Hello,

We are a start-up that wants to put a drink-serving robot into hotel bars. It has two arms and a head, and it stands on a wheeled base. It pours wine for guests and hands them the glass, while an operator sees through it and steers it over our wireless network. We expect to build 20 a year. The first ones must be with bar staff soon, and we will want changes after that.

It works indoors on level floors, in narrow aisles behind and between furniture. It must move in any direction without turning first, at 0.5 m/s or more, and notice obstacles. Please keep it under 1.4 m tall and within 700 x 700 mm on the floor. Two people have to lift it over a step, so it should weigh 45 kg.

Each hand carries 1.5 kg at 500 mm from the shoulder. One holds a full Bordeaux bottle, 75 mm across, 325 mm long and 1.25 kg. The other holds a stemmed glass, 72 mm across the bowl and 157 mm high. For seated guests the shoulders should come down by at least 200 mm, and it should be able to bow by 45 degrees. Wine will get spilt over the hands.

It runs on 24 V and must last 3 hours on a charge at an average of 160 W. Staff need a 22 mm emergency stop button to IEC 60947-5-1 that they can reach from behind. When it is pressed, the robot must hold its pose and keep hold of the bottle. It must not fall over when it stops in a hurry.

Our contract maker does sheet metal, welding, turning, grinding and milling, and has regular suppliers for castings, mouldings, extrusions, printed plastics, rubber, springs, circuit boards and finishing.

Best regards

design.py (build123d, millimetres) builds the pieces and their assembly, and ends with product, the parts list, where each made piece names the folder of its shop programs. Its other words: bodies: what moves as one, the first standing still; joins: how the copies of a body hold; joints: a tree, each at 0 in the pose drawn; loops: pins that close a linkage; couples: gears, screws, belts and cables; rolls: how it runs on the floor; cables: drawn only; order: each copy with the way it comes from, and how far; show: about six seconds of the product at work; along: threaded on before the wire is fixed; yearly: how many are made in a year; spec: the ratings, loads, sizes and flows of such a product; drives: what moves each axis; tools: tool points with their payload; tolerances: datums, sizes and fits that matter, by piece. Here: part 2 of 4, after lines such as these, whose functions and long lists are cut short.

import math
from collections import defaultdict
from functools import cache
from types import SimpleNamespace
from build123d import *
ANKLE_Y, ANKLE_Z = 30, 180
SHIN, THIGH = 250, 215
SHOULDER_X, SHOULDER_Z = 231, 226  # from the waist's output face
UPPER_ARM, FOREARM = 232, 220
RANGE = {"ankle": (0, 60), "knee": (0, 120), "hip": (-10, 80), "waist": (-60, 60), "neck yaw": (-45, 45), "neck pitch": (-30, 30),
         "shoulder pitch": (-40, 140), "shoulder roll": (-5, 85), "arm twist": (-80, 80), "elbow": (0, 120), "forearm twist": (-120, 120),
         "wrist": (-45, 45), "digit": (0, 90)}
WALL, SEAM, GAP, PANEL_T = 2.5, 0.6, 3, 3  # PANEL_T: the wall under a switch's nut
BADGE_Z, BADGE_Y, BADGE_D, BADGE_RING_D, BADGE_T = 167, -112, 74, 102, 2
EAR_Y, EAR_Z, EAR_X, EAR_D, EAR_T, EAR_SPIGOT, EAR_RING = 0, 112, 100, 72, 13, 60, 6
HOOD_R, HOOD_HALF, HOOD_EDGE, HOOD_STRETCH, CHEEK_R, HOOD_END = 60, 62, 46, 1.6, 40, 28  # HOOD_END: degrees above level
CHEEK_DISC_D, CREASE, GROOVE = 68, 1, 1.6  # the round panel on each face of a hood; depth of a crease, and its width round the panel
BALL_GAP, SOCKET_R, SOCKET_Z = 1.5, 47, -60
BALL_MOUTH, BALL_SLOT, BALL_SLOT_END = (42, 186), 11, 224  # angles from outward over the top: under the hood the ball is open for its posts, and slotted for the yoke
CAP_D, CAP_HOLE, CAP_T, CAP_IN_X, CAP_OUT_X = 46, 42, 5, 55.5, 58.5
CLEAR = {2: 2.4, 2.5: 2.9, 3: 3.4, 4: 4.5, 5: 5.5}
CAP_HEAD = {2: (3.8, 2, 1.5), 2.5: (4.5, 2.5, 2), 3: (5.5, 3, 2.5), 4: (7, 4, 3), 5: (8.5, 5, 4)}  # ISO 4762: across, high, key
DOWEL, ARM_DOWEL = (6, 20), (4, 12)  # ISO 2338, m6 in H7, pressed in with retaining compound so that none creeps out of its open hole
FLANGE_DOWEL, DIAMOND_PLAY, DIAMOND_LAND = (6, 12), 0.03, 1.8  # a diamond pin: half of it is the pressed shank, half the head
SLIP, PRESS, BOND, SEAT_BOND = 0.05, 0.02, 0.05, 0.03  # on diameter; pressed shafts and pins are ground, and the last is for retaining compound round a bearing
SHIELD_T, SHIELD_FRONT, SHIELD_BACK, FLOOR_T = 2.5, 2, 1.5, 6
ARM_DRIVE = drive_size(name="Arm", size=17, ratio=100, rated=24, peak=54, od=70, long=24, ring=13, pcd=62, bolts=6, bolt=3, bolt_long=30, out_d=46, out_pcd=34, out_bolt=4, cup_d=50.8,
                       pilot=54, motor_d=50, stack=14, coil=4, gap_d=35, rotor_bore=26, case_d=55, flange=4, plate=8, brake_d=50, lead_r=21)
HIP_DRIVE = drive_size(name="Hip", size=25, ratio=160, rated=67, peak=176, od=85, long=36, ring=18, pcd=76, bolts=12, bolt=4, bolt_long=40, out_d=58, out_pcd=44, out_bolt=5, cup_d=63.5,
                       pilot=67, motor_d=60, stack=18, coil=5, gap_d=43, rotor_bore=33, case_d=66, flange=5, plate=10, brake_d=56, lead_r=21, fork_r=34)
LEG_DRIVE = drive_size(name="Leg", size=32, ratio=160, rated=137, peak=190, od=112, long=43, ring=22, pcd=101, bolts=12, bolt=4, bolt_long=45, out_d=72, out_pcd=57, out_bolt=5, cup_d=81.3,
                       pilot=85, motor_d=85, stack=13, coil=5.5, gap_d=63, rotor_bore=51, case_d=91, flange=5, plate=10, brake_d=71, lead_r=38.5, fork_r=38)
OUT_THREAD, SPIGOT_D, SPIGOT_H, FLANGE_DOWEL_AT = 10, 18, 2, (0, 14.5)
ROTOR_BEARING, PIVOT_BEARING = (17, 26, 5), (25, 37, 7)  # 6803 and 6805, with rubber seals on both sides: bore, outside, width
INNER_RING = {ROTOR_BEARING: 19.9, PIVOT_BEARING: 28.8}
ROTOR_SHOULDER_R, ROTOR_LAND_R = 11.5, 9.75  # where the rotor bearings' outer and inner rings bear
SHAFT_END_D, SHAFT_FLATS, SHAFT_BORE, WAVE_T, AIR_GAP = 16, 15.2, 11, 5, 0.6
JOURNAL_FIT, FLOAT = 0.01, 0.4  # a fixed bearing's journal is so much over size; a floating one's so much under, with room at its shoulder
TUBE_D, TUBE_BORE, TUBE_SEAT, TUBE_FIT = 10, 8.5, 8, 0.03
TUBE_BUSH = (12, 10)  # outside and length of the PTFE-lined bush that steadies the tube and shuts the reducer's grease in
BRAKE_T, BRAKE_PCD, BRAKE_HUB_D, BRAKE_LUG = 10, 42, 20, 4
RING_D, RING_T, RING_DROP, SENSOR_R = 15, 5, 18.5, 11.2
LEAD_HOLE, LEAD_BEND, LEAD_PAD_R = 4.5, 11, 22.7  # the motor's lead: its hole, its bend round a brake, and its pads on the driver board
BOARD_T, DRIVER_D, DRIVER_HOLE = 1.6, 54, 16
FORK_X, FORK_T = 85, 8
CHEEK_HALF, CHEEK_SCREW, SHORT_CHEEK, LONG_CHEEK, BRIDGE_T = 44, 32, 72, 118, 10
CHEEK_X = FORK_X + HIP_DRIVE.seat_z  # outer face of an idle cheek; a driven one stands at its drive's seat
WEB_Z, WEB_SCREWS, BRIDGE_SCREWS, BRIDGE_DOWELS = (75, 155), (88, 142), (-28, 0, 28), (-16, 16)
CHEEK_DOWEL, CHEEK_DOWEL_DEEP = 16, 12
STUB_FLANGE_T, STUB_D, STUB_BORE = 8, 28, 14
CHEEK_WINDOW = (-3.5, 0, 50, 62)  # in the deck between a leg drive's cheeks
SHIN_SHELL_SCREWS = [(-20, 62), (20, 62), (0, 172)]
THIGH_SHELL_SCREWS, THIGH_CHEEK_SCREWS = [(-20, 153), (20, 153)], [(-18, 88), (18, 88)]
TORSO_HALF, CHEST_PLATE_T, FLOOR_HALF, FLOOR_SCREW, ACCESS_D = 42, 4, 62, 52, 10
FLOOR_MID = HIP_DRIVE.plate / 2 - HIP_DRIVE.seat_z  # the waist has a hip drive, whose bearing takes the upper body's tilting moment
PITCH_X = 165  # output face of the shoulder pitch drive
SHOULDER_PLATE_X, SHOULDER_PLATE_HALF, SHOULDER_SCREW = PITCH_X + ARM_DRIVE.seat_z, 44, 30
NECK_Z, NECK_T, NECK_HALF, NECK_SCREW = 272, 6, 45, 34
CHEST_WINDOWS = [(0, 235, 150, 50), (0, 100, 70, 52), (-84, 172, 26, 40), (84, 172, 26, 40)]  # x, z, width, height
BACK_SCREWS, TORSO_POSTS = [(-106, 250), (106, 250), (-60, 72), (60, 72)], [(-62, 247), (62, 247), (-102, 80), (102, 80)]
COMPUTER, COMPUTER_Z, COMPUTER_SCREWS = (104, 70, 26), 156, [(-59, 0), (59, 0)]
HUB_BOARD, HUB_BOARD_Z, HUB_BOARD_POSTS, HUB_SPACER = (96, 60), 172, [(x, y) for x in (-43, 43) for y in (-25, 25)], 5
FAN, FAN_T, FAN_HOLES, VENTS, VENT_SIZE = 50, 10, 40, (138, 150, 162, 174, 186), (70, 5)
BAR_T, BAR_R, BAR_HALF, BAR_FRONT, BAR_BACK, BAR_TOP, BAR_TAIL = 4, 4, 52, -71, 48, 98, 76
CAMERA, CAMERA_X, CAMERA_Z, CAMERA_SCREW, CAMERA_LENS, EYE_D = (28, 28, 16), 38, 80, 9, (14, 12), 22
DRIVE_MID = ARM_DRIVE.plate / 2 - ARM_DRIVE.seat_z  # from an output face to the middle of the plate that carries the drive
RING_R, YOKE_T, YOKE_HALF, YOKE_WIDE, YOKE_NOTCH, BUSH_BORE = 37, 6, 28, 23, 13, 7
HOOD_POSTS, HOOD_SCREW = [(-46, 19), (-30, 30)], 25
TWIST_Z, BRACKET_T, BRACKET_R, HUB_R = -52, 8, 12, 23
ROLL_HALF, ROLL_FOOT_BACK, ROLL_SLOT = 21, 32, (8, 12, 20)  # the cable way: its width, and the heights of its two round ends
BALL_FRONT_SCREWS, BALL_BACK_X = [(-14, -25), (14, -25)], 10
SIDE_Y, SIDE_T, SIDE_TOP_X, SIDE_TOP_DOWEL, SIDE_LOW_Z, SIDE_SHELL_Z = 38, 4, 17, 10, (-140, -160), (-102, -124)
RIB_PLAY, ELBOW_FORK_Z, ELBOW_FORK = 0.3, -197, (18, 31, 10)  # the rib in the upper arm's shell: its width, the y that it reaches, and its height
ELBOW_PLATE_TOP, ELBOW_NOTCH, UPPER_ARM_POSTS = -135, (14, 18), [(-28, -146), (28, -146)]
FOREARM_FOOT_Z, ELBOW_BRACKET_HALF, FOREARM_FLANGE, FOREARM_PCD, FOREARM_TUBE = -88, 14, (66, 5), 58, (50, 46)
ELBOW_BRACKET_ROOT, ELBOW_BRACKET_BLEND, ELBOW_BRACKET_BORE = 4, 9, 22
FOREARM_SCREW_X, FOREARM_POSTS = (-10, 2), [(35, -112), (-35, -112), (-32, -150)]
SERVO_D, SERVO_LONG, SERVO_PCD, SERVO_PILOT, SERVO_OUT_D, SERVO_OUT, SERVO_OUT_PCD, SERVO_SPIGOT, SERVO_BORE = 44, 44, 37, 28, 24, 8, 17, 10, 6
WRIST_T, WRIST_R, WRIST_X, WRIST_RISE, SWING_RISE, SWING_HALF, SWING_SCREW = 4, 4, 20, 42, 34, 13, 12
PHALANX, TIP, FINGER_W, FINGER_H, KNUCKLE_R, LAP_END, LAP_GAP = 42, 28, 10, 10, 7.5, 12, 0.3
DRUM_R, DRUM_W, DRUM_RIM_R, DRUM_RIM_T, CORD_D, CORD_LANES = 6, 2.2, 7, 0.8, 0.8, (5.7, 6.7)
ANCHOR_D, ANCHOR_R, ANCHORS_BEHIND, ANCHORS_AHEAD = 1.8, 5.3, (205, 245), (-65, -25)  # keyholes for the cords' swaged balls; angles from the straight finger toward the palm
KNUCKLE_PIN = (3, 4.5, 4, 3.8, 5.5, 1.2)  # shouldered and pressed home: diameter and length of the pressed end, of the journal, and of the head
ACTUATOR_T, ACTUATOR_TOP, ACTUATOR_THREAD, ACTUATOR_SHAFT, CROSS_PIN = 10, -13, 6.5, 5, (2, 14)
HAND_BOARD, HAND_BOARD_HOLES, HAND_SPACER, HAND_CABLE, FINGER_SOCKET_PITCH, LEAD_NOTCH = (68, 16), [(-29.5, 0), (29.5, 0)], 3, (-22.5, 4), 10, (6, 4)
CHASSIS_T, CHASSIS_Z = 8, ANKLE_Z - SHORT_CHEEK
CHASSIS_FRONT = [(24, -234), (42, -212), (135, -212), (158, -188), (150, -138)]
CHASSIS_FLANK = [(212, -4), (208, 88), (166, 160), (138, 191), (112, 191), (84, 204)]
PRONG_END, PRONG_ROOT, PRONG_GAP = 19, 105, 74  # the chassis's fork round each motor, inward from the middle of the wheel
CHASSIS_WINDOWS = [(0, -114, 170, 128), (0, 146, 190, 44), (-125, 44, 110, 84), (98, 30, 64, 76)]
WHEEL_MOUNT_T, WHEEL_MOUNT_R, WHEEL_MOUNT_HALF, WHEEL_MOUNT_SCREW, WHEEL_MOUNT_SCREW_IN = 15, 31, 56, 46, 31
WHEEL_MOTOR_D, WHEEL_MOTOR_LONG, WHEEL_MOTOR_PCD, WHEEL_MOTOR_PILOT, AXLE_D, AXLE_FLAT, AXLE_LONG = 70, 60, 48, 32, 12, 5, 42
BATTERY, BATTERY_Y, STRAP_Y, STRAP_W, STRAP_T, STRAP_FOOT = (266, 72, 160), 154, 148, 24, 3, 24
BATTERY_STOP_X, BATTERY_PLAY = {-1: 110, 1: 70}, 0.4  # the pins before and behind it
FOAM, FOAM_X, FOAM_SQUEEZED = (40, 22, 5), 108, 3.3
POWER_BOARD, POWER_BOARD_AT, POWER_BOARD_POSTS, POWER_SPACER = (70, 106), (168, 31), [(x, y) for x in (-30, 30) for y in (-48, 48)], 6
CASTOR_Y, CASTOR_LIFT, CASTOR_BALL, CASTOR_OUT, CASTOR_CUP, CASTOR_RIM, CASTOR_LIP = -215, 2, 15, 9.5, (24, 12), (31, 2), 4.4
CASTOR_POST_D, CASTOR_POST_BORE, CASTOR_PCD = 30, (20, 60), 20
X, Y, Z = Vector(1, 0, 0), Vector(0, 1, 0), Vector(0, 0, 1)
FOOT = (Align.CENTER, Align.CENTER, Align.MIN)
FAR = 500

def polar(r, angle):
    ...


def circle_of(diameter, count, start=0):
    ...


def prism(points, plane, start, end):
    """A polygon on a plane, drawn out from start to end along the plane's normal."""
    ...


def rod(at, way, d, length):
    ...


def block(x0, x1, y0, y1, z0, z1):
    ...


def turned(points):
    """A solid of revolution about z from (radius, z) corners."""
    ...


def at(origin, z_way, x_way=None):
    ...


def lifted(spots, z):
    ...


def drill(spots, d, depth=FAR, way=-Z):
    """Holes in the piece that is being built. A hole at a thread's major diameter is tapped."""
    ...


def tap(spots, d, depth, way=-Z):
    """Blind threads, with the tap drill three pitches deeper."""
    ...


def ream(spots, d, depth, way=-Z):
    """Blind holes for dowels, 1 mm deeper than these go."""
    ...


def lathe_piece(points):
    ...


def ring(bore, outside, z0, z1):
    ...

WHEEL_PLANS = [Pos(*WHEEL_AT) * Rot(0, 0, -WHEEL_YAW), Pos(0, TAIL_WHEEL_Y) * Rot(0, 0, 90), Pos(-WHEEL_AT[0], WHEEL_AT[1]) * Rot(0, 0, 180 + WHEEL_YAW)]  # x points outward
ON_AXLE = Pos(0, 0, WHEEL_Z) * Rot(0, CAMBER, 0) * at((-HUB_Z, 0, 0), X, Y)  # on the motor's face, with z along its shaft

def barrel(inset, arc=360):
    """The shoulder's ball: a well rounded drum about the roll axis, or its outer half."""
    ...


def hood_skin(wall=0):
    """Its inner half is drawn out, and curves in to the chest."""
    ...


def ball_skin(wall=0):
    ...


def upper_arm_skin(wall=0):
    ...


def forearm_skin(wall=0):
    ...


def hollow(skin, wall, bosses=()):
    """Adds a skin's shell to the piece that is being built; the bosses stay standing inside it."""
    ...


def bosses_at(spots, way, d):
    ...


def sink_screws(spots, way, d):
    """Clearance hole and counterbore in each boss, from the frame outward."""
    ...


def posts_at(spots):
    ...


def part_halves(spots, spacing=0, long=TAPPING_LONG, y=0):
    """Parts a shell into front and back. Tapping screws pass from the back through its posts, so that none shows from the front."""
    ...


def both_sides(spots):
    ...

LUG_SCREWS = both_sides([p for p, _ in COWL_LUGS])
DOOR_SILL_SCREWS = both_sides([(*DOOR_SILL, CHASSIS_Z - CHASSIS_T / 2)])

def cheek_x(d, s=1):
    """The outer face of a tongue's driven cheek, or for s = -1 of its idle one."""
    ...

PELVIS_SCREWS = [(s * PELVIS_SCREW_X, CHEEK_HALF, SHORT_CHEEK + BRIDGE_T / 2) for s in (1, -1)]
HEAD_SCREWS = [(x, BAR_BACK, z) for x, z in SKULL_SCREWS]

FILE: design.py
def socket_room(roll):
    return rod((0, 0, 0), Vector(math.sin(math.radians(roll)), 0, -math.cos(math.radians(roll))), 2 * (SOCKET_R + BALL_GAP), FAR)


@cache
def hood_shell():
    """The left shoulder's hood, which turns with the pitch axis."""
    with BuildPart() as opening:
        with BuildSketch(Plane.XZ):
            Polygon(polar(CHEEK_R - 3, -105), (-2 * HOOD_R, -1.4 * HOOD_R), (0, -FAR), polar(FAR, HOOD_END), (0, 0), align=None)
            Circle(CHEEK_R, mode=Mode.SUBTRACT)
        extrude(amount=FAR, both=True)
    lip = block(-FAR, -HOOD_R / 4, -FAR, FAR, -FAR, -HOOD_R / 2) - barrel(WALL)  # it closes the armpit round the ball
    with BuildPart() as hood:
        hollow(hood_skin, WALL, [lip, *posts_at(HOOD_POSTS)])
        add(opening.part, mode=Mode.SUBTRACT)
        add(ring(CHEEK_DISC_D, CHEEK_DISC_D + 2 * GROOVE, -FAR, FAR).moved(at((0, 0, 0), Y)) - hood_skin(CREASE), mode=Mode.SUBTRACT)
        add([socket_room(roll).cut(*posts_at(HOOD_POSTS)) for roll in RANGE["shoulder roll"]], mode=Mode.SUBTRACT)
        add(block(-HOOD_R, 0, -ARM_DRIVE.plate / 2, ARM_DRIVE.plate / 2, -RING_R, RING_R), mode=Mode.SUBTRACT)  # the posts bear on the yoke
        part_halves(HOOD_POSTS, ARM_DRIVE.plate / 2, HOOD_SCREW)
    return hood.part


BALL_FRONT = [(x, -DRIVE_MID - BRACKET_T, z) for x, z in BALL_FRONT_SCREWS]
BALL_BACK = [(s * BALL_BACK_X, ROLL_FOOT_BACK, TWIST_Z + BRACKET_T / 2) for s in (1, -1)]


@cache
def ball_shell():
    """The left shoulder's ball, which turns with the roll axis."""
    with BuildPart() as ball:
        hollow(ball_skin, WALL, bosses_at(BALL_FRONT, -Y, 3) + bosses_at(BALL_BACK, Y, 3))
        sink_screws(BALL_FRONT, -Y, 3)
        sink_screws(BALL_BACK, Y, 3)
        with BuildSketch(Plane.YZ):  # room for the roll bracket's corner and the twist drive
            RectangleRounded(2 * (DRIVE_MID + BRACKET_T), -2 * TWIST_Z, BRACKET_R + BRACKET_T - 1)
            split(bisect_by=Plane.YZ, keep=Keep.BOTTOM)
        extrude(amount=ROLL_HALF + 0.5, both=True, mode=Mode.SUBTRACT)
        drill([(0, 0, TWIST_Z - 0.5)], ARM_DRIVE.od + 2)
        first, last = BALL_MOUTH
        add(prism([polar(HUB_R, first), polar(FAR, first), polar(FAR, (first + last) / 2), polar(FAR, last), polar(HUB_R, last)], Plane.XZ, -FAR, FAR), mode=Mode.SUBTRACT)
        add(prism([(0, 0), polar(FAR, last - 10), polar(FAR, BALL_SLOT_END)], Plane.XZ, -BALL_SLOT / 2, BALL_SLOT / 2), mode=Mode.SUBTRACT)
        add(block(-FAR, FAR, -SEAM / 2, SEAM / 2, -FAR, FAR), mode=Mode.SUBTRACT)
    return ball.part


UPPER_ARM_SCREWS = [(0, SIDE_Y + SIDE_T, z) for z in SIDE_SHELL_Z]
FOREARM_SCREWS = [(x, FOREARM_FLANGE[0] / 2, FOREARM_FOOT_Z + BRACKET_T / 2) for x in FOREARM_SCREW_X]


@cache
def upper_arm_shell():
    """A fork in the back half straddles the elbow plate's edge, and keeps the shell true at the elbow."""
    (wide, reach, high), slot = ELBOW_FORK, (ARM_DRIVE.plate + RIB_PLAY) / 2
    fork = block(-wide / 2, wide / 2, reach, FAR, ELBOW_FORK_Z, ELBOW_FORK_Z + high).cut(block(-slot, slot, 0, SIDE_Y + 1, -FAR, FAR))
    with BuildPart() as arm:
        hollow(upper_arm_skin, WALL, bosses_at(UPPER_ARM_SCREWS, Y, 3) + posts_at(UPPER_ARM_POSTS) + [fork])
        sink_screws(UPPER_ARM_SCREWS, Y, 3)
        drill([(0, 0, -UPPER_ARM)], ARM_DRIVE.od + 3, way=X)
        drill([(0, 0, -UPPER_ARM)], CAP_HOLE + 0.2, way=-X)
        part_halves(UPPER_ARM_POSTS)
    return arm.part


@cache
def forearm_shell():
    """The cuff closes round the forearm's tube, and keeps the shell true at the elbow."""
    with BuildPart() as arm:
        hollow(forearm_skin, WALL, bosses_at(FOREARM_SCREWS, Y, 3) + posts_at(FOREARM_POSTS))
        sink_screws(FOREARM_SCREWS, Y, 3)
        add([rod((DRIVE_MID + 0.5, 0, 0), -X, ARM_DRIVE.od + 3, 10), rod((0, 0, 0), X, CAP_HOLE + 0.2, FAR), rod((0, 0, FOREARM_SERVO_Z), -Z, FOREARM_TUBE[0] + RIB_PLAY, 10)],
            mode=Mode.SUBTRACT)
        part_halves(FOREARM_POSTS)
    return arm.part


def domed_cap(r, rim, crown, spigot, spigot_long, pocket, pocket_deep, flat=0):
    """A turned cap on z = 0, with a hollow spigot below. flat: the width of a ring round the dome."""
    low = -spigot_long
    with BuildPart() as cap:
        with BuildSketch(Plane.XZ):
            with BuildLine():
                Polyline((0, crown), (0, low + pocket_deep), (pocket, low + pocket_deep), (pocket, low), (spigot - 0.4, low), (spigot, low + 0.4), (spigot, 0), (r, 0), (r, rim))
                if flat:
                    Line((r, rim), (r - flat, rim))
                TangentArc((0, crown), (r - flat, rim), tangent=(1, 0))
            make_face()
        revolve(axis=Axis.Z)
    return cap.part


def make_ear():
    return domed_cap(EAR_D / 2, EAR_T - 7, EAR_T, EAR_SPIGOT / 2, 4, EAR_SPIGOT / 2 - 3, 9, EAR_RING)


def make_elbow_cap():
    return domed_cap(CAP_D / 2, CAP_T - 3, CAP_T, CAP_HOLE / 2, 3, CAP_HOLE / 2 - 2, 4)


def make_badge():
    with BuildPart() as badge:
        Cylinder(BADGE_D / 2, BADGE_T, align=FOOT)
    return badge.part


# ================================================================ Joint drives
def bolt_circle(d):
    return circle_of(d.pcd, d.bolts)


def output_circle(d):
    return circle_of(d.out_pcd, d.bolts)


def tie_circle(d):
    """Two screws between the mounting bolts hold a drive together on the bench."""
    return circle_of(d.pcd, 2, 180 / d.bolts)


BRAKE_SCREWS = circle_of(BRAKE_PCD, 3, 90)


def lead_spot(d):
    """The motor's lead leaves straight under the end winding, clear of the rotor."""
    return polar(d.lead_r, -90)


def bolt_seat(d):
    return d.seat_z - d.plate + 1.5 + d.bolt_long


def tie_seat(d):
    return d.seat_z + 0.5 + d.tie_long


def make_output_bearing_outer_ring(d):
    r, mid = d.out_d / 2 + 0.1, -d.ring / 2
    with BuildPart() as outer:
        add(turned([(r, -1), (d.od / 2, -1), (d.od / 2, -d.ring), (r, -d.ring), (r, mid - 3), (r + 3, mid), (r, mid + 3)]))
        drill(lifted(bolt_circle(d) + tie_circle(d), 0), CLEAR[d.bolt])
        drill(lifted(bolt_circle(d), 0), CAP_HEAD[d.bolt][0] + 0.5, -bolt_seat(d))
        drill(lifted(tie_circle(d), 0), CAP_HEAD[d.bolt][0] + 0.5, -tie_seat(d))
    return outer.part


def make_output_bearing_inner_ring(d):
    """The output flange, with the crossed rollers drawn as its rib."""
    r, mid, bore, seat = d.out_d / 2, -d.ring / 2, TUBE_BORE / 2, TUBE_SEAT + 1 - d.ring
    with BuildPart() as inner:
        add(turned([(bore + 2, SPIGOT_H), (SPIGOT_D / 2 - 0.5, SPIGOT_H), (SPIGOT_D / 2 - 0.02, SPIGOT_H - 0.5), (SPIGOT_D / 2 - 0.02, 0), (r, 0), (r, mid + 3), (r + 3, mid), (r, mid - 3),
                    (r, 1 - d.ring), (TUBE_D / 2, 1 - d.ring), (TUBE_D / 2, seat), (bore, seat), (bore, -2)]))
        drill(lifted(output_circle(d), 0), d.out_bolt, OUT_THREAD)
        drill([(*FLANGE_DOWEL_AT, 0)], FLANGE_DOWEL[0], FLANGE_DOWEL[1] / 2)
    return inner.part


def make_circular_spline(d):
    r, teeth = d.cup_d / 2, d.wave_z + WAVE_T
    with BuildPart() as spline:
        add(turned([(r + 1.2, -d.ring), (d.od / 2, -d.ring), (d.od / 2, -d.long), (d.pilot / 2, -d.long), (d.pilot / 2, d.wave_z - 0.5), (r + 0.05, d.wave_z - 0.5),
                    (r + 0.05, teeth), (r + 1.2, teeth)]))
        drill(lifted(bolt_circle(d) + tie_circle(d), 0), CLEAR[d.bolt])
    return spline.part


def make_flexspline(d):
    r, top = d.cup_d / 2, 1 - d.ring
    return lathe_piece([(7, top), (14, top), (14, top - 1.6), (r, top - 1.6), (r, d.wave_z), (r - 0.8, d.wave_z), (r - 0.8, top - 2.4), (7, top - 2.4)])


def flats(z0, z1, across=SHAFT_FLATS):
    """What two drive flats take from a rotor shaft's end, and what a hub has there."""
    return [block(-SHAFT_END_D / 4, SHAFT_END_D / 4, s * across / 2, s * (SHAFT_END_D / 2 + 0.5), z0, z1) for s in (1, -1)]


def make_wave_generator(d):
    r, z0, z1 = d.cup_d / 2 - 0.85, d.wave_z, d.wave_z + WAVE_T
    with BuildPart() as wave:
        add(turned([(SHAFT_END_D / 2, z0), (r - 5, z0), (r - 5, z0 + 1), (r - 1.5, z0 + 1), (r - 1.5, z0), (r, z0), (r, z1), (r - 1.5, z1), (r - 1.5, z1 - 1), (r - 5, z1 - 1),
                    (r - 5, z1), (SHAFT_END_D / 2, z1)]))
        add(flats(z0, z1, SHAFT_FLATS + PRESS))
    return wave.part


def make_bearing_shield(d):
    seat, width = ROTOR_BEARING[1] + SEAT_BOND, ROTOR_BEARING[2]
    front, back, pilot, spigot = SHIELD_FRONT - d.long, d.case_z - SHIELD_BACK, (d.pilot - SLIP) / 2, d.motor_d / 2
    with BuildPart() as shield:
        add(turned([(ROTOR_SHOULDER_R, front), (pilot - 0.5, front), (pilot, front - 0.5), (pilot, -d.long), (d.od / 2, -d.long), (d.od / 2, d.case_z), (spigot, d.case_z), (spigot, back + 0.4),
                    (spigot - 0.4, back), (seat / 2 + 0.4, back), (seat / 2, back + 0.4), (seat / 2, back + width), (ROTOR_SHOULDER_R, back + width)]))
        drill(lifted(bolt_circle(d) + tie_circle(d), 0), CLEAR[d.bolt])
    return shield.part


def make_motor_housing(d):
    seat, width = ROTOR_BEARING[1] + SEAT_BOND, ROTOR_BEARING[2]
    bore, r, rim = (d.motor_d + BOND) / 2, (d.case_d - SLIP) / 2, d.stack_z - d.stack
    with BuildPart() as housing:
        add(turned([(bore + 0.4, d.case_z), (d.od / 2, d.case_z), (d.od / 2, d.seat_z), (r, d.seat_z), (r, d.back_z + 0.8), (r - 0.8, d.back_z), (ROTOR_SHOULDER_R, d.back_z),
                    (ROTOR_SHOULDER_R, d.floor_z - width), (seat / 2, d.floor_z - width), (seat / 2, d.floor_z - 0.4), (seat / 2 + 0.4, d.floor_z), (bore - 1, d.floor_z), (bore - 1, rim),
                    (bore, rim), (bore, d.case_z - 0.4)]))
        drill(lifted(bolt_circle(d), d.case_z), CLEAR[d.bolt], d.flange)
        drill(lifted(tie_circle(d), d.case_z), d.bolt, d.flange)
        drill(lifted(BRAKE_SCREWS, d.floor_z), 2.5)
        drill([(*lead_spot(d), d.floor_z)], LEAD_HOLE)
    return housing.part


def make_stator_stack(d):
    return ring(d.gap_d, d.motor_d, d.stack_z - d.stack, d.stack_z)


def make_stator_windings(d):
    """Both end windings, and the copper in the slots as a sleeve."""
    r0, r1, z0, z1 = d.gap_d / 2 - 0.2, d.motor_d / 2 - 1.6, d.stack_z - d.stack, d.stack_z
    return lathe_piece([(r0, z0 - d.coil), (r1 - 1, z0 - d.coil), (r1, z0 - d.coil + 1), (r1, z0), (r0 + 0.2, z0), (r0 + 0.2, z1), (r1, z1), (r1, z1 + d.coil - 1), (r1 - 1, z1 + d.coil),
                        (r0, z1 + d.coil)])


def make_rotor_magnets(d):
    return ring(d.rotor_bore, d.gap_d - 2 * AIR_GAP, d.stack_z - d.stack, d.stack_z)


def shaft_ends(d):
    """The seats of wave generator and brake hub, from z to z."""
    return (d.wave_z, d.wave_z + WAVE_T), (d.back_z - BRAKE_T + 1, d.back_z - 0.5)


def make_rotor_shaft(d):
    """The front bearing holds it along its axis; the rear one floats."""
    end, land, hub = (SHAFT_END_D + PRESS) / 2, ROTOR_LAND_R, (d.rotor_bore - BOND) / 2
    fixed, loose = ((ROTOR_BEARING[0] + s * JOURNAL_FIT) / 2 for s in (1, -1))
    (_, nose), (tail, step) = shaft_ends(d)
    front, low, rear, bush = d.case_z - SHIELD_BACK, d.stack_z - d.stack, d.floor_z + FLOAT, TUBE_BUSH[0] / 2
    with BuildPart() as shaft:
        add(turned([(SHAFT_BORE / 2, nose), (end - 0.3, nose), (end, nose - 0.3), (end, d.wave_z), (fixed, d.wave_z), (fixed, front), (land, front), (land, d.stack_z),
                    (hub - 0.4, d.stack_z), (hub, d.stack_z - 0.4), (hub, low), (hub + 1.5, low), (hub + 1.5, low - 2), (land, low - 2), (land, rear), (loose, rear),
                    (loose, step), (end, step), (end, tail + 0.3), (end - 0.3, tail), (bush + 0.2, tail), (bush, tail + 0.5), (bush, tail + TUBE_BUSH[1]),
                    (SHAFT_BORE / 2, tail + TUBE_BUSH[1])]))
        add([cut for seat in shaft_ends(d) for cut in flats(*seat)], mode=Mode.SUBTRACT)
    return shaft.part


def make_cable_tube(d):
    """Shields the cable from the spinning shaft, and brings the output's angle back to the board."""
    return ring(TUBE_BORE, TUBE_D - TUBE_FIT, d.back_z - RING_DROP, TUBE_SEAT + 1 - d.ring)


def make_tube_bush():
    r, (outside, long) = TUBE_D / 2, TUBE_BUSH
    return lathe_piece([(r + 0.2, 0), (outside / 2 - 0.2, 0), (outside / 2, 0.6), (outside / 2, long - 0.6), (outside / 2 - 0.2, long), (r + 0.2, long), (r, long - 0.2), (r, 0.2)])


def make_brake_body(d):
    hub = BRAKE_HUB_D / 2 + 0.5
    with BuildPart() as body:
        add(turned([(hub, 0), (d.brake_d / 2, 0), (d.brake_d / 2, -BRAKE_T), (hub, -BRAKE_T), (hub, -3.6), (17.5, -3.6), (17.5, -1.4), (hub, -1.4)]))
        add([rod((*p, -BRAKE_T), -Z, 5, BRAKE_LUG) for p in BRAKE_SCREWS])
        drill(lifted(BRAKE_SCREWS, 0), CLEAR[2.5])
        if d.lead_in_brake:
            drill([(*lead_spot(d), 0)], LEAD_HOLE)
    return body.part


def make_brake_disc():
    bore, hub = SHAFT_END_D / 2, BRAKE_HUB_D / 2
    with BuildPart() as disc:
        add(turned([(bore, -0.5), (hub, -0.5), (hub, -1.5), (17, -1.5), (17, -3.5), (hub, -3.5), (hub, 1 - BRAKE_T), (bore, 1 - BRAKE_T)]))
        add(flats(1 - BRAKE_T, -0.5, SHAFT_FLATS + PRESS))
    return disc.part


def make_driver_board():
    with BuildPart() as board:
        with BuildSketch():
            Circle(DRIVER_D / 2)
            Circle(DRIVER_HOLE / 2, mode=Mode.SUBTRACT)
            with Locations(*BRAKE_SCREWS):
                Circle(1.35, mode=Mode.SUBTRACT)
        extrude(amount=BOARD_T)
    return board.part


def make_inner_ring(bearing):
    return ring(bearing[0], INNER_RING[bearing], 0, bearing[2])


def make_outer_ring(bearing):
    return ring(INNER_RING[bearing] + 0.1, bearing[1], 0, bearing[2])


def drive_seat(d, top):
    """Pilot bore and bolt circle for a drive, in the plate that is being built."""
    drill([(0, 0, top)], d.case_d)
    drill(lifted(bolt_circle(d), top), d.bolt)


def output_seat(d, place):
    """Pilot hole, dowel hole and clearance holes for a drive's output flange; they run along the z of place."""
    holes = [((0, 0), SPIGOT_D), (FLANGE_DOWEL_AT, FLANGE_DOWEL[0]), *((p, CLEAR[d.out_bolt]) for p in output_circle(d))]
    add([rod((*p, 0), Z, size, BRIDGE_T).moved(place) for p, size in holes], mode=Mode.SUBTRACT)


SERVO_SCREWS, SERVO_OUT_SCREWS = circle_of(SERVO_PCD, 4, 45), circle_of(SERVO_OUT_PCD, 4, 45)


def make_servo_case():
    r = SERVO_D / 2
    with BuildPart() as case:
        add(turned([(SERVO_OUT_D / 2 + 0.1, 2), (SERVO_PILOT / 2, 2), (SERVO_PILOT / 2, 0), (r, 0), (r, 2 - SERVO_LONG), (r - 2, -SERVO_LONG), (SERVO_BORE / 2, -SERVO_LONG),
                    (SERVO_BORE / 2, -8.1), (SERVO_OUT_D / 2 + 0.1, -8.1)]))
        drill(lifted(SERVO_SCREWS, 0), 3, 7)
    return case.part


def make_servo_output():
    r, spigot = SERVO_OUT_D / 2, (SERVO_SPIGOT - SLIP) / 2
    with BuildPart() as output:
        add(turned([(SERVO_BORE / 2, -8), (r, -8), (r, SERVO_OUT), (spigot, SERVO_OUT), (spigot, SERVO_OUT + 1), (spigot - 0.4, SERVO_OUT + 1.5), (SERVO_BORE / 2 + 1, SERVO_OUT + 1.5),
                    (SERVO_BORE / 2, SERVO_OUT - 2)]))
        drill(lifted(SERVO_OUT_SCREWS, SERVO_OUT), 3, 7)
    return output.part


# ================================================================ Frames: aluminium plate, lying on z = 0
def windows(rows, radius=8):
    for x, y, width, height in rows:
        with Locations((x, y)):
            RectangleRounded(width, height, radius, mode=Mode.SUBTRACT)


def cheek_feet(d, y=CHEEK_SCREW):
    return [(cheek_x(d, s) - s * d.plate / 2, t * y) for s in (1, -1) for t in (1, -1)]


def make_cheek(height, drive=None):
    """One side of a tongue: it carries a drive, or without one the pivot's bearing."""
    t = LEG_DRIVE.plate
    with BuildPart() as cheek:
        with BuildSketch() as outline:
            Circle(CHEEK_HALF)
            Rectangle(2 * CHEEK_HALF, height, align=(Align.CENTER, Align.MIN))
            if drive is LEG_DRIVE:
                Circle(drive.od / 2 + 1)
                fillet(outline.vertices().filter_by(lambda v: 1 < v.Y < height - 1), 10)
            if height == LONG_CHEEK:
                windows([(0, 71, 56, 18)])
        extrude(amount=t)
        if drive:
            drive_seat(drive, t)
        else:
            drill([(0, 0, 0)], PIVOT_BEARING[1] + SEAT_BOND, PIVOT_BEARING[2], Z)
            drill([(0, 0, t)], PIVOT_BEARING[1] - 4)
        tap([(s * CHEEK_SCREW, height, t / 2) for s in (1, -1)], 5, 12, -Y)
        ream([(s * CHEEK_DOWEL, height, t / 2) for s in (1, -1)], DOWEL[0], CHEEK_DOWEL_DEEP, -Y)
        if height == LONG_CHEEK:
            drill(lifted(THIGH_CHEEK_SCREWS, t), 4)
    return cheek.part


def make_pivot_stub(d):
    """Stands opposite a drive's output and has the same face, on z = 0. It floats in its bearing."""
    seat, end = CHEEK_X - FORK_X + FLOAT, CHEEK_X - FORK_X - PIVOT_BEARING[2]
    spigot, journal = (SPIGOT_D - SLIP) / 2, PIVOT_BEARING[0] / 2 - JOURNAL_FIT
    with BuildPart() as stub:
        add(turned([(STUB_BORE / 2, SPIGOT_H), (spigot - 0.5, SPIGOT_H), (spigot, SPIGOT_H - 0.5), (spigot, 0), (d.out_d / 2, 0), (d.out_d / 2, -STUB_FLANGE_T),
                    (STUB_D / 2 + 2, -STUB_FLANGE_T), (STUB_D / 2, -STUB_FLANGE_T - 2), (STUB_D / 2, seat), (journal, seat), (journal, end + 0.5), (journal - 0.5, end), (STUB_BORE / 2, end)]))
        drill(lifted(output_circle(d), 0), d.out_bolt, STUB_FLANGE_T)
    return stub.part


def make_shin_plate():
    with BuildPart() as plate:
        with BuildSketch():
            with Locations((0, SHIN / 2)):
                SlotCenterToCenter(SHIN, 2 * LEG_DRIVE.fork_r, rotation=90)
            windows([(0, sum(WEB_SCREWS) / 2, 36, 30), (0, 196, 36, 24)])
        extrude(amount=FORK_T)
        for z in (0, SHIN):
            output_seat(LEG_DRIVE, Pos(0, z))
        drill([(0, z, FORK_T) for z in WEB_SCREWS], CLEAR[5])
        drill(lifted(SHIN_SHELL_SCREWS, FORK_T), 4)
    return plate.part


def make_shin_web():
    low, high = WEB_Z
    with BuildPart() as web:
        with BuildSketch():
            with Locations((0, (low + high) / 2)):
                Rectangle(2 * FORK_X, high - low)
            windows([(s * 34, (low + high) / 2, 54, 52) for s in (1, -1)])
        extrude(amount=BRIDGE_T)
        for s in (1, -1):
            tap([(s * FORK_X, z, BRIDGE_T / 2) for z in WEB_SCREWS], 5, 10, -s * X)
    return web.part


def make_thigh_plate():
    with BuildPart() as plate:
        with BuildSketch():
            with Locations((0, THIGH)):
                Circle(HIP_DRIVE.fork_r)
                Rectangle(2 * HIP_DRIVE.fork_r, THIGH - LONG_CHEEK + 4, align=(Align.CENTER, Align.MAX))
        extrude(amount=FORK_T)
        output_seat(HIP_DRIVE, Pos(0, THIGH))
        drill([(y, LONG_CHEEK + BRIDGE_T / 2, FORK_T) for y in BRIDGE_SCREWS], CLEAR[5])
        drill([(y, LONG_CHEEK + BRIDGE_T / 2, FORK_T) for y in BRIDGE_DOWELS], DOWEL[0])
        drill(lifted(THIGH_SHELL_SCREWS, FORK_T), 4)
    return plate.part


def make_thigh_bridge():
    with BuildPart() as bridge:
        with BuildSketch():
            RectangleRounded(2 * FORK_X, 2 * CHEEK_HALF, 6)
            windows([CHEEK_WINDOW, *((s * 55, 0, 20, 44) for s in (1, -1))])
        extrude(amount=BRIDGE_T)
        drill(lifted(cheek_feet(LEG_DRIVE), BRIDGE_T), CLEAR[5])
        drill(lifted(cheek_feet(LEG_DRIVE, CHEEK_DOWEL), BRIDGE_T), DOWEL[0])
        for s in (1, -1):
            tap([(s * FORK_X, y, BRIDGE_T / 2) for y in BRIDGE_SCREWS], 5, 10, -s * X)
            ream([(s * FORK_X, y, BRIDGE_T / 2) for y in BRIDGE_DOWELS], DOWEL[0], DOWEL[1] - FORK_T, -s * X)
    return bridge.part


def make_pelvis_deck():
    with BuildPart() as deck:
        with BuildSketch():
            RectangleRounded(2 * CHEEK_X + 6, 2 * CHEEK_HALF, 5)
        extrude(amount=BRIDGE_T)
        output_seat(HIP_DRIVE, Pos())
        drill(lifted(cheek_feet(HIP_DRIVE), BRIDGE_T), CLEAR[5])
        drill(lifted(cheek_feet(HIP_DRIVE, CHEEK_DOWEL), BRIDGE_T), DOWEL[0])
        tap([(x, y, BRIDGE_T / 2) for x, y, _ in PELVIS_SCREWS], 4, 10, -Y)
    return deck.part


def make_torso_floor():
    t = HIP_DRIVE.plate
    with BuildPart() as floor:
        Box(2 * FLOOR_HALF, 2 * TORSO_HALF, t, align=FOOT)
        drive_seat(HIP_DRIVE, t)
        drill(lifted(cheek_feet(HIP_DRIVE), t), ACCESS_D)
        for s in (1, -1):
            tap([(x, s * TORSO_HALF, t / 2) for x in (-FLOOR_SCREW, FLOOR_SCREW)], 5, 14, -s * Y)
    return floor.part


def make_shoulder_plate():
    t = ARM_DRIVE.plate
    with BuildPart() as plate:
        Box(2 * TORSO_HALF, 2 * SHOULDER_PLATE_HALF, t, align=FOOT)
        drive_seat(ARM_DRIVE, t)
        for s in (1, -1):
            tap([(s * TORSO_HALF, y, t / 2) for y in (-SHOULDER_SCREW, SHOULDER_SCREW)], 4, 10, -s * X)
    return plate.part


def make_neck_plate():
    with BuildPart() as plate:
        Box(2 * NECK_HALF, 2 * TORSO_HALF, NECK_T, align=FOOT)
        drill([(0, 0, NECK_T)], SERVO_PILOT + 0.4)
        drill(lifted(SERVO_SCREWS, NECK_T), CLEAR[3])
        for s in (1, -1):
            tap([(x, s * TORSO_HALF, NECK_T / 2) for x in (-NECK_SCREW, NECK_SCREW)], 3, 8, -s * Y)
    return plate.part


CHEST_M5 = both_sides([(FLOOR_SCREW, FLOOR_MID)])
CHEST_M4 = both_sides([(PITCH_X - DRIVE_MID, SHOULDER_Z + s * SHOULDER_SCREW) for s in (1, -1)])
CHEST_M3 = both_sides([(NECK_SCREW, NECK_Z + NECK_T / 2)])
FAN_SCREWS = [(s * FAN_HOLES / 2, COMPUTER_Z + s * FAN_HOLES / 2) for s in (1, -1)]
HUB_SCREWS = [(x, HUB_BOARD_Z + z) for x, z in HUB_BOARD_POSTS]


def make_chest_plate(back):
    side, top = SHOULDER_PLATE_X + 4, NECK_Z + NECK_T + 3
    half = [(16, FLOOR_MID - 4), (30, FLOOR_MID - 8), (FLOOR_HALF + 2, FLOOR_MID - 8), (side, SHOULDER_Z - SHOULDER_PLATE_HALF), (side, top - 6), (NECK_HALF + 20, top - 6), (NECK_HALF, top)]
    with BuildPart() as plate:
        with BuildSketch() as outline:
            Polygon(*half, *[(-x, z) for x, z in half[::-1]], align=None)
            fillet(outline.vertices(), 5)
            windows(CHEST_WINDOWS)
            with Locations((0, COMPUTER_Z)):
                Circle(FAN / 2 - 2, mode=Mode.SUBTRACT)
        extrude(amount=CHEST_PLATE_T)
        for d, spots in ((5, CHEST_M5), (4, CHEST_M4), (3, CHEST_M3)):
            drill(lifted(spots, CHEST_PLATE_T), CLEAR[d])
        if back:
            drill(lifted(BACK_SCREWS, CHEST_PLATE_T), 4)
            drill(lifted(FAN_SCREWS, CHEST_PLATE_T), 3)
        else:
            drill([(x, COMPUTER_Z + z, CHEST_PLATE_T) for x, z in COMPUTER_SCREWS], 4)
            drill(lifted(HUB_SCREWS, CHEST_PLATE_T), 3)
    return plate.part


def yoke_notch():
    """The cable's way out beside the ring."""
    with BuildSketch() as notch:
        with Locations((PITCH_X - SHOULDER_X + YOKE_T, 0)):
            RectangleRounded(YOKE_NOTCH, SPIGOT_D + 2, 4, align=(Align.MIN, Align.CENTER))
    return notch.sketch


def make_shoulder_yoke():
    """The ring that carries the roll drive, with its flange toward the pitch drive at -x."""
    t, face = ARM_DRIVE.plate, PITCH_X - SHOULDER_X
    with BuildPart() as yoke:
        with BuildSketch(Plane.XY.offset(-t / 2)):
            with BuildLine():
                half = [(0, RING_R), (HOOD_POSTS[1][0] - 2, RING_R), (face + YOKE_T, YOKE_HALF)]
                Polyline(*half, *[(x, -y) for x, y in half[::-1]])
                ThreePointArc((0, -RING_R), (RING_R, 0), (0, RING_R))
            make_face()
        extrude(amount=t)
        add(block(face, face + YOKE_T, -YOKE_HALF, YOKE_HALF, -YOKE_WIDE, YOKE_WIDE))
        drill([(0, 0, t)], ARM_DRIVE.case_d)
        drill(lifted(bolt_circle(ARM_DRIVE), t), ARM_DRIVE.bolt)
        drill([(x, s * y, t) for x, y in HOOD_POSTS for s in (1, -1)], CLEAR[3])  # both pairs, so that one yoke serves either arm
        extrude(yoke_notch(), amount=t / 2, both=True, mode=Mode.SUBTRACT)
        drill([(face, 0, 0)], SPIGOT_D, YOKE_T + 4, X)
        drill([(face, y, z) for z, y in output_circle(ARM_DRIVE)], CLEAR[4], YOKE_T, X)
        ream([(face, FLANGE_DOWEL_AT[1], 0)], FLANGE_DOWEL[0], FLANGE_DOWEL[1] / 2, X)
    return yoke.part


def make_cable_bush(bore=BUSH_BORE, hole=SPIGOT_D):
    """Lines the yoke's pilot hole, or the hole in a palm's heel, and holds the cable in its middle; it goes in tight."""
    return ring(bore, hole + 0.6, 0, YOKE_T - SPIGOT_H)

def angle_bracket(x, t, radius, half, foot, leg):
    """A bent plate. The foot, a sketch, lies on z = 0; the leg, a sketch in y and z, stands with its inner face at x."""
    with BuildPart() as bracket:
        extrude(foot & Pos(x - radius - FAR / 2, 0) * Face.make_rect(FAR, FAR), amount=t, dir=Z)
        extrude(Plane.YZ.offset(x) * (leg & Pos(0, t + radius + FAR / 2) * Face.make_rect(FAR, FAR)), amount=t, dir=X)
        with BuildSketch(Plane.XZ) as bend:
            with Locations((x - radius, t + radius)):
                Circle(radius + t)
                Circle(radius, mode=Mode.SUBTRACT)
                Rectangle(FAR, FAR, align=(Align.MIN, Align.MAX), mode=Mode.INTERSECT)
        extrude(bend.sketch, amount=half, both=True)
    return bracket.part


def tab(half, height, r=None):
    """A leg's outline: a strip up to a round end."""
    with BuildSketch() as outline:
        Rectangle(2 * half, height, align=(Align.CENTER, Align.MIN))
        with Locations((0, height)):
            Circle(r or half)
    return outline.sketch


def strip(half, back):
    with BuildSketch() as outline:
        with Locations((-back, 0)):
            RectangleRounded(FAR, 2 * half, 5, align=(Align.MIN, Align.CENTER))
    return outline.sketch


def make_roll_bracket():
    """Stands on the twist drive's output and hangs from the roll drive's."""
    t, x, top, (slot, low, high) = BRACKET_T, DRIVE_MID, HUB_R - TWIST_Z, ROLL_SLOT
    with BuildPart() as bracket:
        with BuildSketch(Plane.XZ) as side:
            Polygon((-ROLL_FOOT_BACK, 0), (x + t, 0), (x + t, top), (x, top), (x, t), (-ROLL_FOOT_BACK, t), align=None)
            for corner, r in (((x + t, 0), BRACKET_R + t), ((x, t), BRACKET_R)):
                fillet(side.vertices().sort_by_distance(corner)[0], r)
        extrude(amount=ROLL_HALF, both=True)
        with BuildSketch(Plane.YZ.offset(x - BRACKET_R)):
            with Locations((0, (low + high) / 2)):
                SlotCenterToCenter(high - low, slot, rotation=90)
        extrude(amount=FAR, mode=Mode.SUBTRACT)
        output_seat(ARM_DRIVE, Rot(0, 0, 90))
        output_seat(ARM_DRIVE, at((x, 0, -TWIST_Z), X, Y))
        drill([(x, y, z - TWIST_Z) for y, z in BALL_FRONT_SCREWS], 3, way=X)
        tap([(-ROLL_FOOT_BACK, s * BALL_BACK_X, t / 2) for s in (1, -1)], 3, 8, X)
    return bracket.part


def make_twist_plate():
    t = ARM_DRIVE.plate
    with BuildPart() as plate:
        with BuildSketch():
            Circle(SIDE_Y + 6)
            Rectangle(2 * SIDE_Y, FAR, mode=Mode.INTERSECT)
        extrude(amount=t)
        drive_seat(ARM_DRIVE, t)
        for s in (1, -1):
            tap([(s * SIDE_Y, y, t / 2) for y in (-SIDE_TOP_X, SIDE_TOP_X)], 4, 9, -s * X)
            ream([(s * SIDE_Y, y, t / 2) for y in (-SIDE_TOP_DOWEL, SIDE_TOP_DOWEL)], ARM_DOWEL[0], ARM_DOWEL[1] - SIDE_T, -s * X)
    return plate.part


SIDE_SCREWS = [*((s * SIDE_TOP_X, TWIST_Z - DRIVE_MID) for s in (1, -1)), (0, sum(SIDE_LOW_Z) / 2)]
SIDE_DOWELS = [*((s * SIDE_TOP_DOWEL, TWIST_Z - DRIVE_MID) for s in (1, -1)), *((0, z) for z in SIDE_LOW_Z)]


def make_arm_side_plate():
    top, low, wide = TWIST_Z - DRIVE_MID + 6, SIDE_LOW_Z[1] - 5, SIDE_TOP_X + 6
    with BuildPart() as plate:
        with BuildSketch() as outline:
            Polygon((wide, top), (-wide, top), (-wide, top - 20), (-9, low), (9, low), (wide, top - 20), align=None)
            fillet(outline.vertices(), 4)
        extrude(amount=SIDE_T)
        drill(lifted(SIDE_SCREWS, SIDE_T), CLEAR[4])
        drill(lifted(SIDE_DOWELS, SIDE_T), ARM_DOWEL[0])
        drill([(0, z, SIDE_T) for z in SIDE_SHELL_Z], 3)
    return plate.part


def make_elbow_plate():
    t, top, shoulder = ARM_DRIVE.plate, UPPER_ARM + ELBOW_PLATE_TOP, UPPER_ARM + SIDE_LOW_Z[1] - 7
    with BuildPart() as plate:
        with BuildSketch() as outline:
            Circle(RING_R)
            Polygon((RING_R, 0), (SIDE_Y, shoulder), (SIDE_Y, top), (-SIDE_Y, top), (-SIDE_Y, shoulder), (-18, 41), (-18, 0), align=None)
            fillet(outline.vertices().filter_by(lambda v: abs(v.X + 18) < 0.01), 6)
            with Locations((0, top)):
                SlotOverall(2 * ELBOW_NOTCH[1], ELBOW_NOTCH[0], rotation=90, mode=Mode.SUBTRACT)  # cable way
            windows([(6, 56, 34, 22)])
        extrude(amount=t)
        drive_seat(ARM_DRIVE, t)
        for s in (1, -1):
            tap([(s * SIDE_Y, UPPER_ARM + SIDE_SCREWS[-1][1], t / 2)], 4, 9, -s * X)
            ream([(s * SIDE_Y, UPPER_ARM + z, t / 2) for z in SIDE_LOW_Z], ARM_DOWEL[0], ARM_DOWEL[1] - SIDE_T, -s * X)
    return plate.part


FOREARM_BOLTS = circle_of(FOREARM_PCD, 3, 60)


def elbow_foot():
    r, half, x = FOREARM_FLANGE[0] / 2, ELBOW_BRACKET_HALF, DRIVE_MID - ELBOW_BRACKET_ROOT
    side = [(DRIVE_MID + BRACKET_T, half), (x - 5, half), (x - 11, r), (-r / 2, r), (-r - 3, half)]
    with BuildSketch() as foot:
        Polygon(*side, *[(u, -v) for u, v in side[::-1]], align=None)
        fillet(foot.vertices().filter_by(lambda v: v.X < DRIVE_MID), ELBOW_BRACKET_BLEND)
    return foot.sketch


def elbow_leg():
    with BuildSketch() as leg:
        add(tab(ELBOW_BRACKET_HALF, -FOREARM_FOOT_Z, HUB_R))
        fillet(leg.vertices().filter_by(lambda v: abs(abs(v.X) - ELBOW_BRACKET_HALF) < 0.01 and v.Y > 1), ELBOW_BRACKET_BLEND)
    return leg.sketch


def make_elbow_bracket():
    """Hangs on the elbow drive's output and carries the forearm's tube."""
    t, r = BRACKET_T, FOREARM_FLANGE[0] / 2
    with BuildPart() as bracket:
        extrude(elbow_foot(), amount=t, dir=Z)
        extrude(Plane.YZ.offset(DRIVE_MID) * elbow_leg(), amount=t, dir=X)
        with BuildSketch(Plane.XZ):  # the fillet in its corner
            with Locations((DRIVE_MID - ELBOW_BRACKET_ROOT, t + ELBOW_BRACKET_ROOT)):
                Rectangle(ELBOW_BRACKET_ROOT, ELBOW_BRACKET_ROOT, align=(Align.MIN, Align.MAX))
                Circle(ELBOW_BRACKET_ROOT, mode=Mode.SUBTRACT)
        extrude(amount=ELBOW_BRACKET_HALF, both=True)
        output_seat(ARM_DRIVE, at((DRIVE_MID, 0, -FOREARM_FOOT_Z), X, Y))
        drill([(0, 0, t)], ELBOW_BRACKET_BORE)
        drill(lifted(FOREARM_BOLTS, t), 4)
        for s in (1, -1):  # both edges, so that one bracket serves either arm
            tap([(x, s * r, t / 2) for x in FOREARM_SCREW_X], 3, 8, -s * Y)
    return bracket.part


FOREARM_SERVO_Z = WRIST_RISE + SERVO_OUT - FOREARM


def make_forearm_tube():
    (flange, t), (outside, bore), end = FOREARM_FLANGE, FOREARM_TUBE, FOREARM_SERVO_Z - WRIST_T
    with BuildPart() as tube:
        add(turned([(bore / 2 + 0.5, FOREARM_FOOT_Z), (flange / 2, FOREARM_FOOT_Z), (flange / 2, FOREARM_FOOT_Z - t), (outside / 2, FOREARM_FOOT_Z - t), (outside / 2, end + 1),
                    (outside / 2 - 1, end), (SERVO_PILOT / 2 + SLIP, end), (SERVO_PILOT / 2 + SLIP, FOREARM_SERVO_Z), (bore / 2, FOREARM_SERVO_Z), (bore / 2, FOREARM_FOOT_Z - 0.5)]))
        drill(lifted(FOREARM_BOLTS, FOREARM_FOOT_Z), CLEAR[4], t)
        drill(lifted(SERVO_SCREWS, FOREARM_SERVO_Z), CLEAR[3])
    return tube.part


def make_servo_bracket():
    """Stands on one servo's output and carries the next, square to it."""
    half = SERVO_D / 2 + 1
    with BuildSketch() as foot:
        Circle(SERVO_OUT_D / 2 + 1)
        Polygon((0, -SERVO_OUT_D / 2 - 1), (WRIST_X - WRIST_R - 2, -half), (WRIST_X, -half), (WRIST_X, half), (WRIST_X - WRIST_R - 2, half), (0, SERVO_OUT_D / 2 + 1), align=None)
    with BuildPart() as bracket:
        add(angle_bracket(WRIST_X, WRIST_T, WRIST_R, half, foot.sketch, tab(half, WRIST_RISE)))
        drill([(0, 0, WRIST_T)], SERVO_SPIGOT)
        drill(lifted(SERVO_OUT_SCREWS, WRIST_T), CLEAR[3])
        drill([(WRIST_X, 0, WRIST_RISE)], SERVO_PILOT + 0.4, way=X)
        drill([(WRIST_X, y, WRIST_RISE + z) for y, z in SERVO_SCREWS], CLEAR[3], way=X)
    return bracket.part


def make_swing_bracket():
    """Hangs on the second servo's output and carries a palm, or the head."""
    x = WRIST_X + SERVO_OUT
    with BuildPart() as bracket:
        add(angle_bracket(x, WRIST_T, WRIST_R, SWING_HALF, strip(SWING_HALF, SWING_SCREW + 5), tab(SWING_HALF, SWING_RISE)))
        drill([(s * SWING_SCREW, 0, WRIST_T) for s in (1, -1)], CLEAR[4])
        drill([(x, 0, SWING_RISE)], SERVO_SPIGOT, way=X)
        drill([(x, y, SWING_RISE + z) for y, z in SERVO_OUT_SCREWS], CLEAR[3], way=X)
    return bracket.part


def folded(path, t, radius, width):
    """A strip of sheet along x, bent at the corners of a path in y and z that runs through the middle of the sheet."""
    with BuildPart() as sheet:
        with BuildSketch(Plane.YZ):
            with BuildLine() as middle:
                FilletPolyline(*path, radius=radius + t / 2)
            trace(middle.line, line_width=t)
        extrude(amount=width / 2, both=True)
    return sheet.part


CAMERA_SCREWS = [(s * CAMERA_X + k * CAMERA_SCREW, CAMERA_Z) for s in (1, -1) for k in (1, -1)]


def make_camera_bar():
    t, floor = BAR_T, SWING_RISE + BAR_T / 2
    with BuildPart() as bar:
        add(folded([(BAR_FRONT + t / 2, BAR_TOP), (BAR_FRONT + t / 2, floor), (BAR_BACK - t / 2, floor), (BAR_BACK - t / 2, BAR_TAIL)], t, BAR_R, 2 * BAR_HALF))
        add([block(s * 22, s * FAR, BAR_FRONT + 24, FAR, 0, FAR) for s in (1, -1)], mode=Mode.SUBTRACT)
        drill([(s * SWING_SCREW, 0, SWING_RISE) for s in (1, -1)], 4, t, Z)
        drill([(x, BAR_FRONT, z) for x, z in CAMERA_SCREWS], CLEAR[3], t, Y)
        drill([(s * CAMERA_X, BAR_FRONT, CAMERA_Z) for s in (1, -1)], 7, t, Y)
        drill(HEAD_SCREWS, 3, t, -Y)
    return bar.part


MOUNT_FEET = [(-WHEEL_MOUNT_SCREW_IN, s * WHEEL_MOUNT_SCREW, CHASSIS_Z - CHASSIS_T) for s in (1, -1)]
WHEEL_MOUNT_SCREWS = [(plan * Pos(*p)).position for plan in WHEEL_PLANS for p in MOUNT_FEET]
ANKLE_FEET, ANKLE_DOWELS = ([(x, ANKLE_Y + y) for x, y in cheek_feet(LEG_DRIVE, reach)] for reach in (CHEEK_SCREW, CHEEK_DOWEL))
BATTERY_STOPS = both_sides([(x, BATTERY_Y + s * (BATTERY[1] + DOWEL[0] + BATTERY_PLAY) / 2) for s, x in BATTERY_STOP_X.items()])
CASTOR_SCREWS = circle_of(CASTOR_PCD, 3, 90)
STRAP_SCREWS = both_sides([(BATTERY[0] / 2 + STRAP_T + STRAP_FOOT - 8, STRAP_Y)])
POWER_SCREWS = [(POWER_BOARD_AT[0] + x, POWER_BOARD_AT[1] + y) for x, y in POWER_BOARD_POSTS]


def make_chassis():
    prong = [(-PRONG_END, -WHEEL_MOUNT_HALF), (-PRONG_END, -PRONG_GAP / 2), (-PRONG_ROOT, -PRONG_GAP / 2)]
    front, tail = ([tuple((plan * Pos(*p)).position)[:2] for p in prong + [(u, -v) for u, v in prong[::-1]]] for plan in WHEEL_PLANS[:2])
    half = CHASSIS_FRONT + front + CHASSIS_FLANK + tail[:len(prong)]
    with BuildPart() as chassis:
        with BuildSketch() as outline:
            Polygon(*half, *[(-x, y) for x, y in half[::-1]], align=None)
            fillet(outline.vertices(), 6)
            windows(CHASSIS_WINDOWS + [(CHEEK_WINDOW[0], ANKLE_Y, *CHEEK_WINDOW[2:])], 12)
        extrude(amount=CHASSIS_T)
        drill(lifted(ANKLE_FEET + [(p.X, p.Y) for p in WHEEL_MOUNT_SCREWS], CHASSIS_T), CLEAR[5])
        drill([(x, CASTOR_Y + y, CHASSIS_T) for x, y in CASTOR_SCREWS], CLEAR[5])
        drill(lifted(ANKLE_DOWELS + BATTERY_STOPS, CHASSIS_T), DOWEL[0])
        drill(lifted(LUG_SCREWS + STRAP_SCREWS, CHASSIS_T), 4)
        drill(lifted(POWER_SCREWS, CHASSIS_T), 3)
        tap([(x, y, CHASSIS_T / 2) for x, y, _ in DOOR_SILL_SCREWS], 4, 10, -Y)
    return chassis.part


def make_castor_post():
    """From the castor's seat on z = 0 up to the chassis."""
    r, seat, (bore, deep), top = CASTOR_POST_D / 2, (CASTOR_CUP[0] - PRESS) / 2, CASTOR_POST_BORE, CHASSIS_Z - CHASSIS_T - CASTOR_OUT - CASTOR_LIFT
    with BuildPart() as post:
        add(turned([(0, top), (r - 0.5, top), (r, top - 0.5), (r, 0), (seat + 0.5, 0), (seat, 0.5), (seat, CASTOR_CUP[1] + 0.5), (bore / 2, CASTOR_CUP[1] + 0.5), (bore / 2, deep), (0, deep)]))
        tap(lifted(CASTOR_SCREWS, top), 5, 12)
    return post.part


WHEEL_MOTOR_SCREWS = circle_of(WHEEL_MOTOR_PCD, 4, 45)


def wheel_mount_outline():
    r, half = WHEEL_MOUNT_R, WHEEL_MOUNT_HALF
    with BuildSketch() as outline:
        Circle(r)
        Polygon((half, 0), (-half, 0), (-half, -r + 5), (-r, -r), (r, -r), (half, -r + 5), align=None)
        fillet(outline.vertices().filter_by(lambda v: v.Y < -r / 2 and abs(v.X) > 1), 4)
    return outline.sketch


def make_wheel_mount():
    """It leans with its wheel. Its two shoulders are bevelled level, and the chassis's prongs lie on them."""
    r, t, upright = WHEEL_MOUNT_R, WHEEL_MOUNT_T, ON_AXLE.inverse()
    with BuildPart() as mount:
        extrude(wheel_mount_outline(), amount=t, dir=Z)
        add([block(-FAR, FAR, s * r, s * FAR, CHASSIS_Z - CHASSIS_T, FAR).moved(upright) for s in (1, -1)], mode=Mode.SUBTRACT)
        drill([(0, 0, t)], WHEEL_MOTOR_PILOT)
        drill(lifted(WHEEL_MOTOR_SCREWS, t), CLEAR[5])
        tap([(upright * Pos(*p)).position for p in MOUNT_FEET], 5, 10, -Plane(upright).z_dir)
    return mount.part


def make_battery_strap():
    t, y, top = STRAP_T, (BATTERY[0] + STRAP_T) / 2, BATTERY[2] + FOAM_SQUEEZED + STRAP_T / 2
    half = [(y + STRAP_FOOT + t / 2 + t, t / 2), (y + t, t / 2), (y + t, top)]
    with BuildPart() as strap:
        add(folded(half + [(-u, v) for u, v in half[::-1]], t, t, STRAP_W))
        drill([(0, x, t) for x, _ in STRAP_SCREWS], CLEAR[4])
    return strap.part


def make_pad(width, height, t):
    with BuildPart() as pad:
        with BuildSketch():
            RectangleRounded(width, height, 2)
        extrude(amount=t)
    return pad.part


def flat_board(size, holes):
    with BuildPart() as board:
        with BuildSketch():
            RectangleRounded(*size, 3)
            with Locations(*holes):
                Circle(1.6, mode=Mode.SUBTRACT)
        extrude(amount=BOARD_T)
    return board.part


def make_power_board():
    return flat_board(POWER_BOARD, POWER_BOARD_POSTS)


def make_hub_board():
    return flat_board(HUB_BOARD, HUB_BOARD_POSTS)


def make_hand_board():
    return flat_board(HAND_BOARD, HAND_BOARD_HOLES)


# ================================================================ Hands. A finger piece lies along x with its palm side toward +y and its pins along z
def anchors(x, angles):
    return [(x + u, v) for u, v in (polar(ANCHOR_R, angle) for angle in angles)]


def phalanx_blank(lap, tip=False, root=False):
    """lap: the side, 1 or -1, on which the knuckles keep their half of the width, and on which the cords' drum stands."""
    w, h, (x, angles) = FINGER_W / 2, FINGER_H / 2, (PHALANX, ANCHORS_BEHIND) if root else (0, ANCHORS_AHEAD)
    drum = turned([(0, w), (DRUM_R, w), (DRUM_R, w + DRUM_W), (DRUM_RIM_R, w + DRUM_W), (DRUM_RIM_R, w + DRUM_W + DRUM_RIM_T), (0, w + DRUM_W + DRUM_RIM_T)])
    with BuildPart() as blank:
        with BuildSketch() as outline:
            Circle(KNUCKLE_R)
            if tip:
                Polygon((0, -h), (TIP - 14, -h), (TIP, 0), (TIP, h), (0, h), align=None)
                fillet(outline.vertices().filter_by(lambda v: v.X > TIP - 1), 2)
            else:
                Rectangle(PHALANX, FINGER_H, align=(Align.MIN, Align.CENTER))
                with Locations((PHALANX, 0)):
                    Circle(KNUCKLE_R)
            fillet(outline.vertices().filter_by(lambda v: abs(abs(v.Y) - h) < 0.01 and min(abs(v.X), abs(v.X - PHALANX)) < KNUCKLE_R), 5)
        extrude(amount=w, both=True)
        for x0, x1 in [(-FAR, LAP_END)] * (not root) + [(PHALANX - LAP_END, FAR)] * (not tip):
            add(block(x0, x1, -FAR, FAR, lap * LAP_GAP / 2, -lap * FAR), mode=Mode.SUBTRACT)
        add(drum.moved(at((x, 0, 0), lap * Z, X)))
        drill(lifted(anchors(x, angles), FINGER_W), ANCHOR_D)
    return blank.part


def running_hole(x):
    """A pin's journal turns in this hole, with its head sunk."""
    _, _, d, long, head, _ = KNUCKLE_PIN
    drill([(x, 0, FINGER_W)], d)
    drill([(x, 0, LAP_GAP / 2 - long + SLIP)], head + 0.5)


def make_root_phalanx():
    with BuildPart() as phalanx:
        add(phalanx_blank(1, root=True))
        drill([(0, 0, FINGER_W)], ACTUATOR_SHAFT)
        drill([(0, -KNUCKLE_R, 0)], CROSS_PIN[0], way=Y)
        drill([(PHALANX, 0, FINGER_W)], KNUCKLE_PIN[0])
    return phalanx.part


def make_middle_phalanx():
    with BuildPart() as phalanx:
        add(phalanx_blank(-1))
        for x in (0, PHALANX):
            running_hole(x)
    return phalanx.part


def make_finger_tip():
    with BuildPart() as phalanx:
        add(phalanx_blank(1, tip=True))
        drill([(0, 0, FINGER_W)], KNUCKLE_PIN[0])
    return phalanx.part


def make_thumb_tip():
    with BuildPart() as phalanx:
        add(phalanx_blank(-1, tip=True))
        running_hole(0)
    return phalanx.part


def make_knuckle_pin():
    """Its shoulder, on z = 0, sets the joint's end play."""
    d, long, journal, runs, head, high = KNUCKLE_PIN
    r, j = (d + PRESS) / 2, (journal - SLIP) / 2
    return lathe_piece([(0, -long), (r - 0.3, -long), (r, 0.3 - long), (r, 0), (j, 0), (j, runs), (head / 2, runs), (head / 2, runs + high), (0, runs + high)])
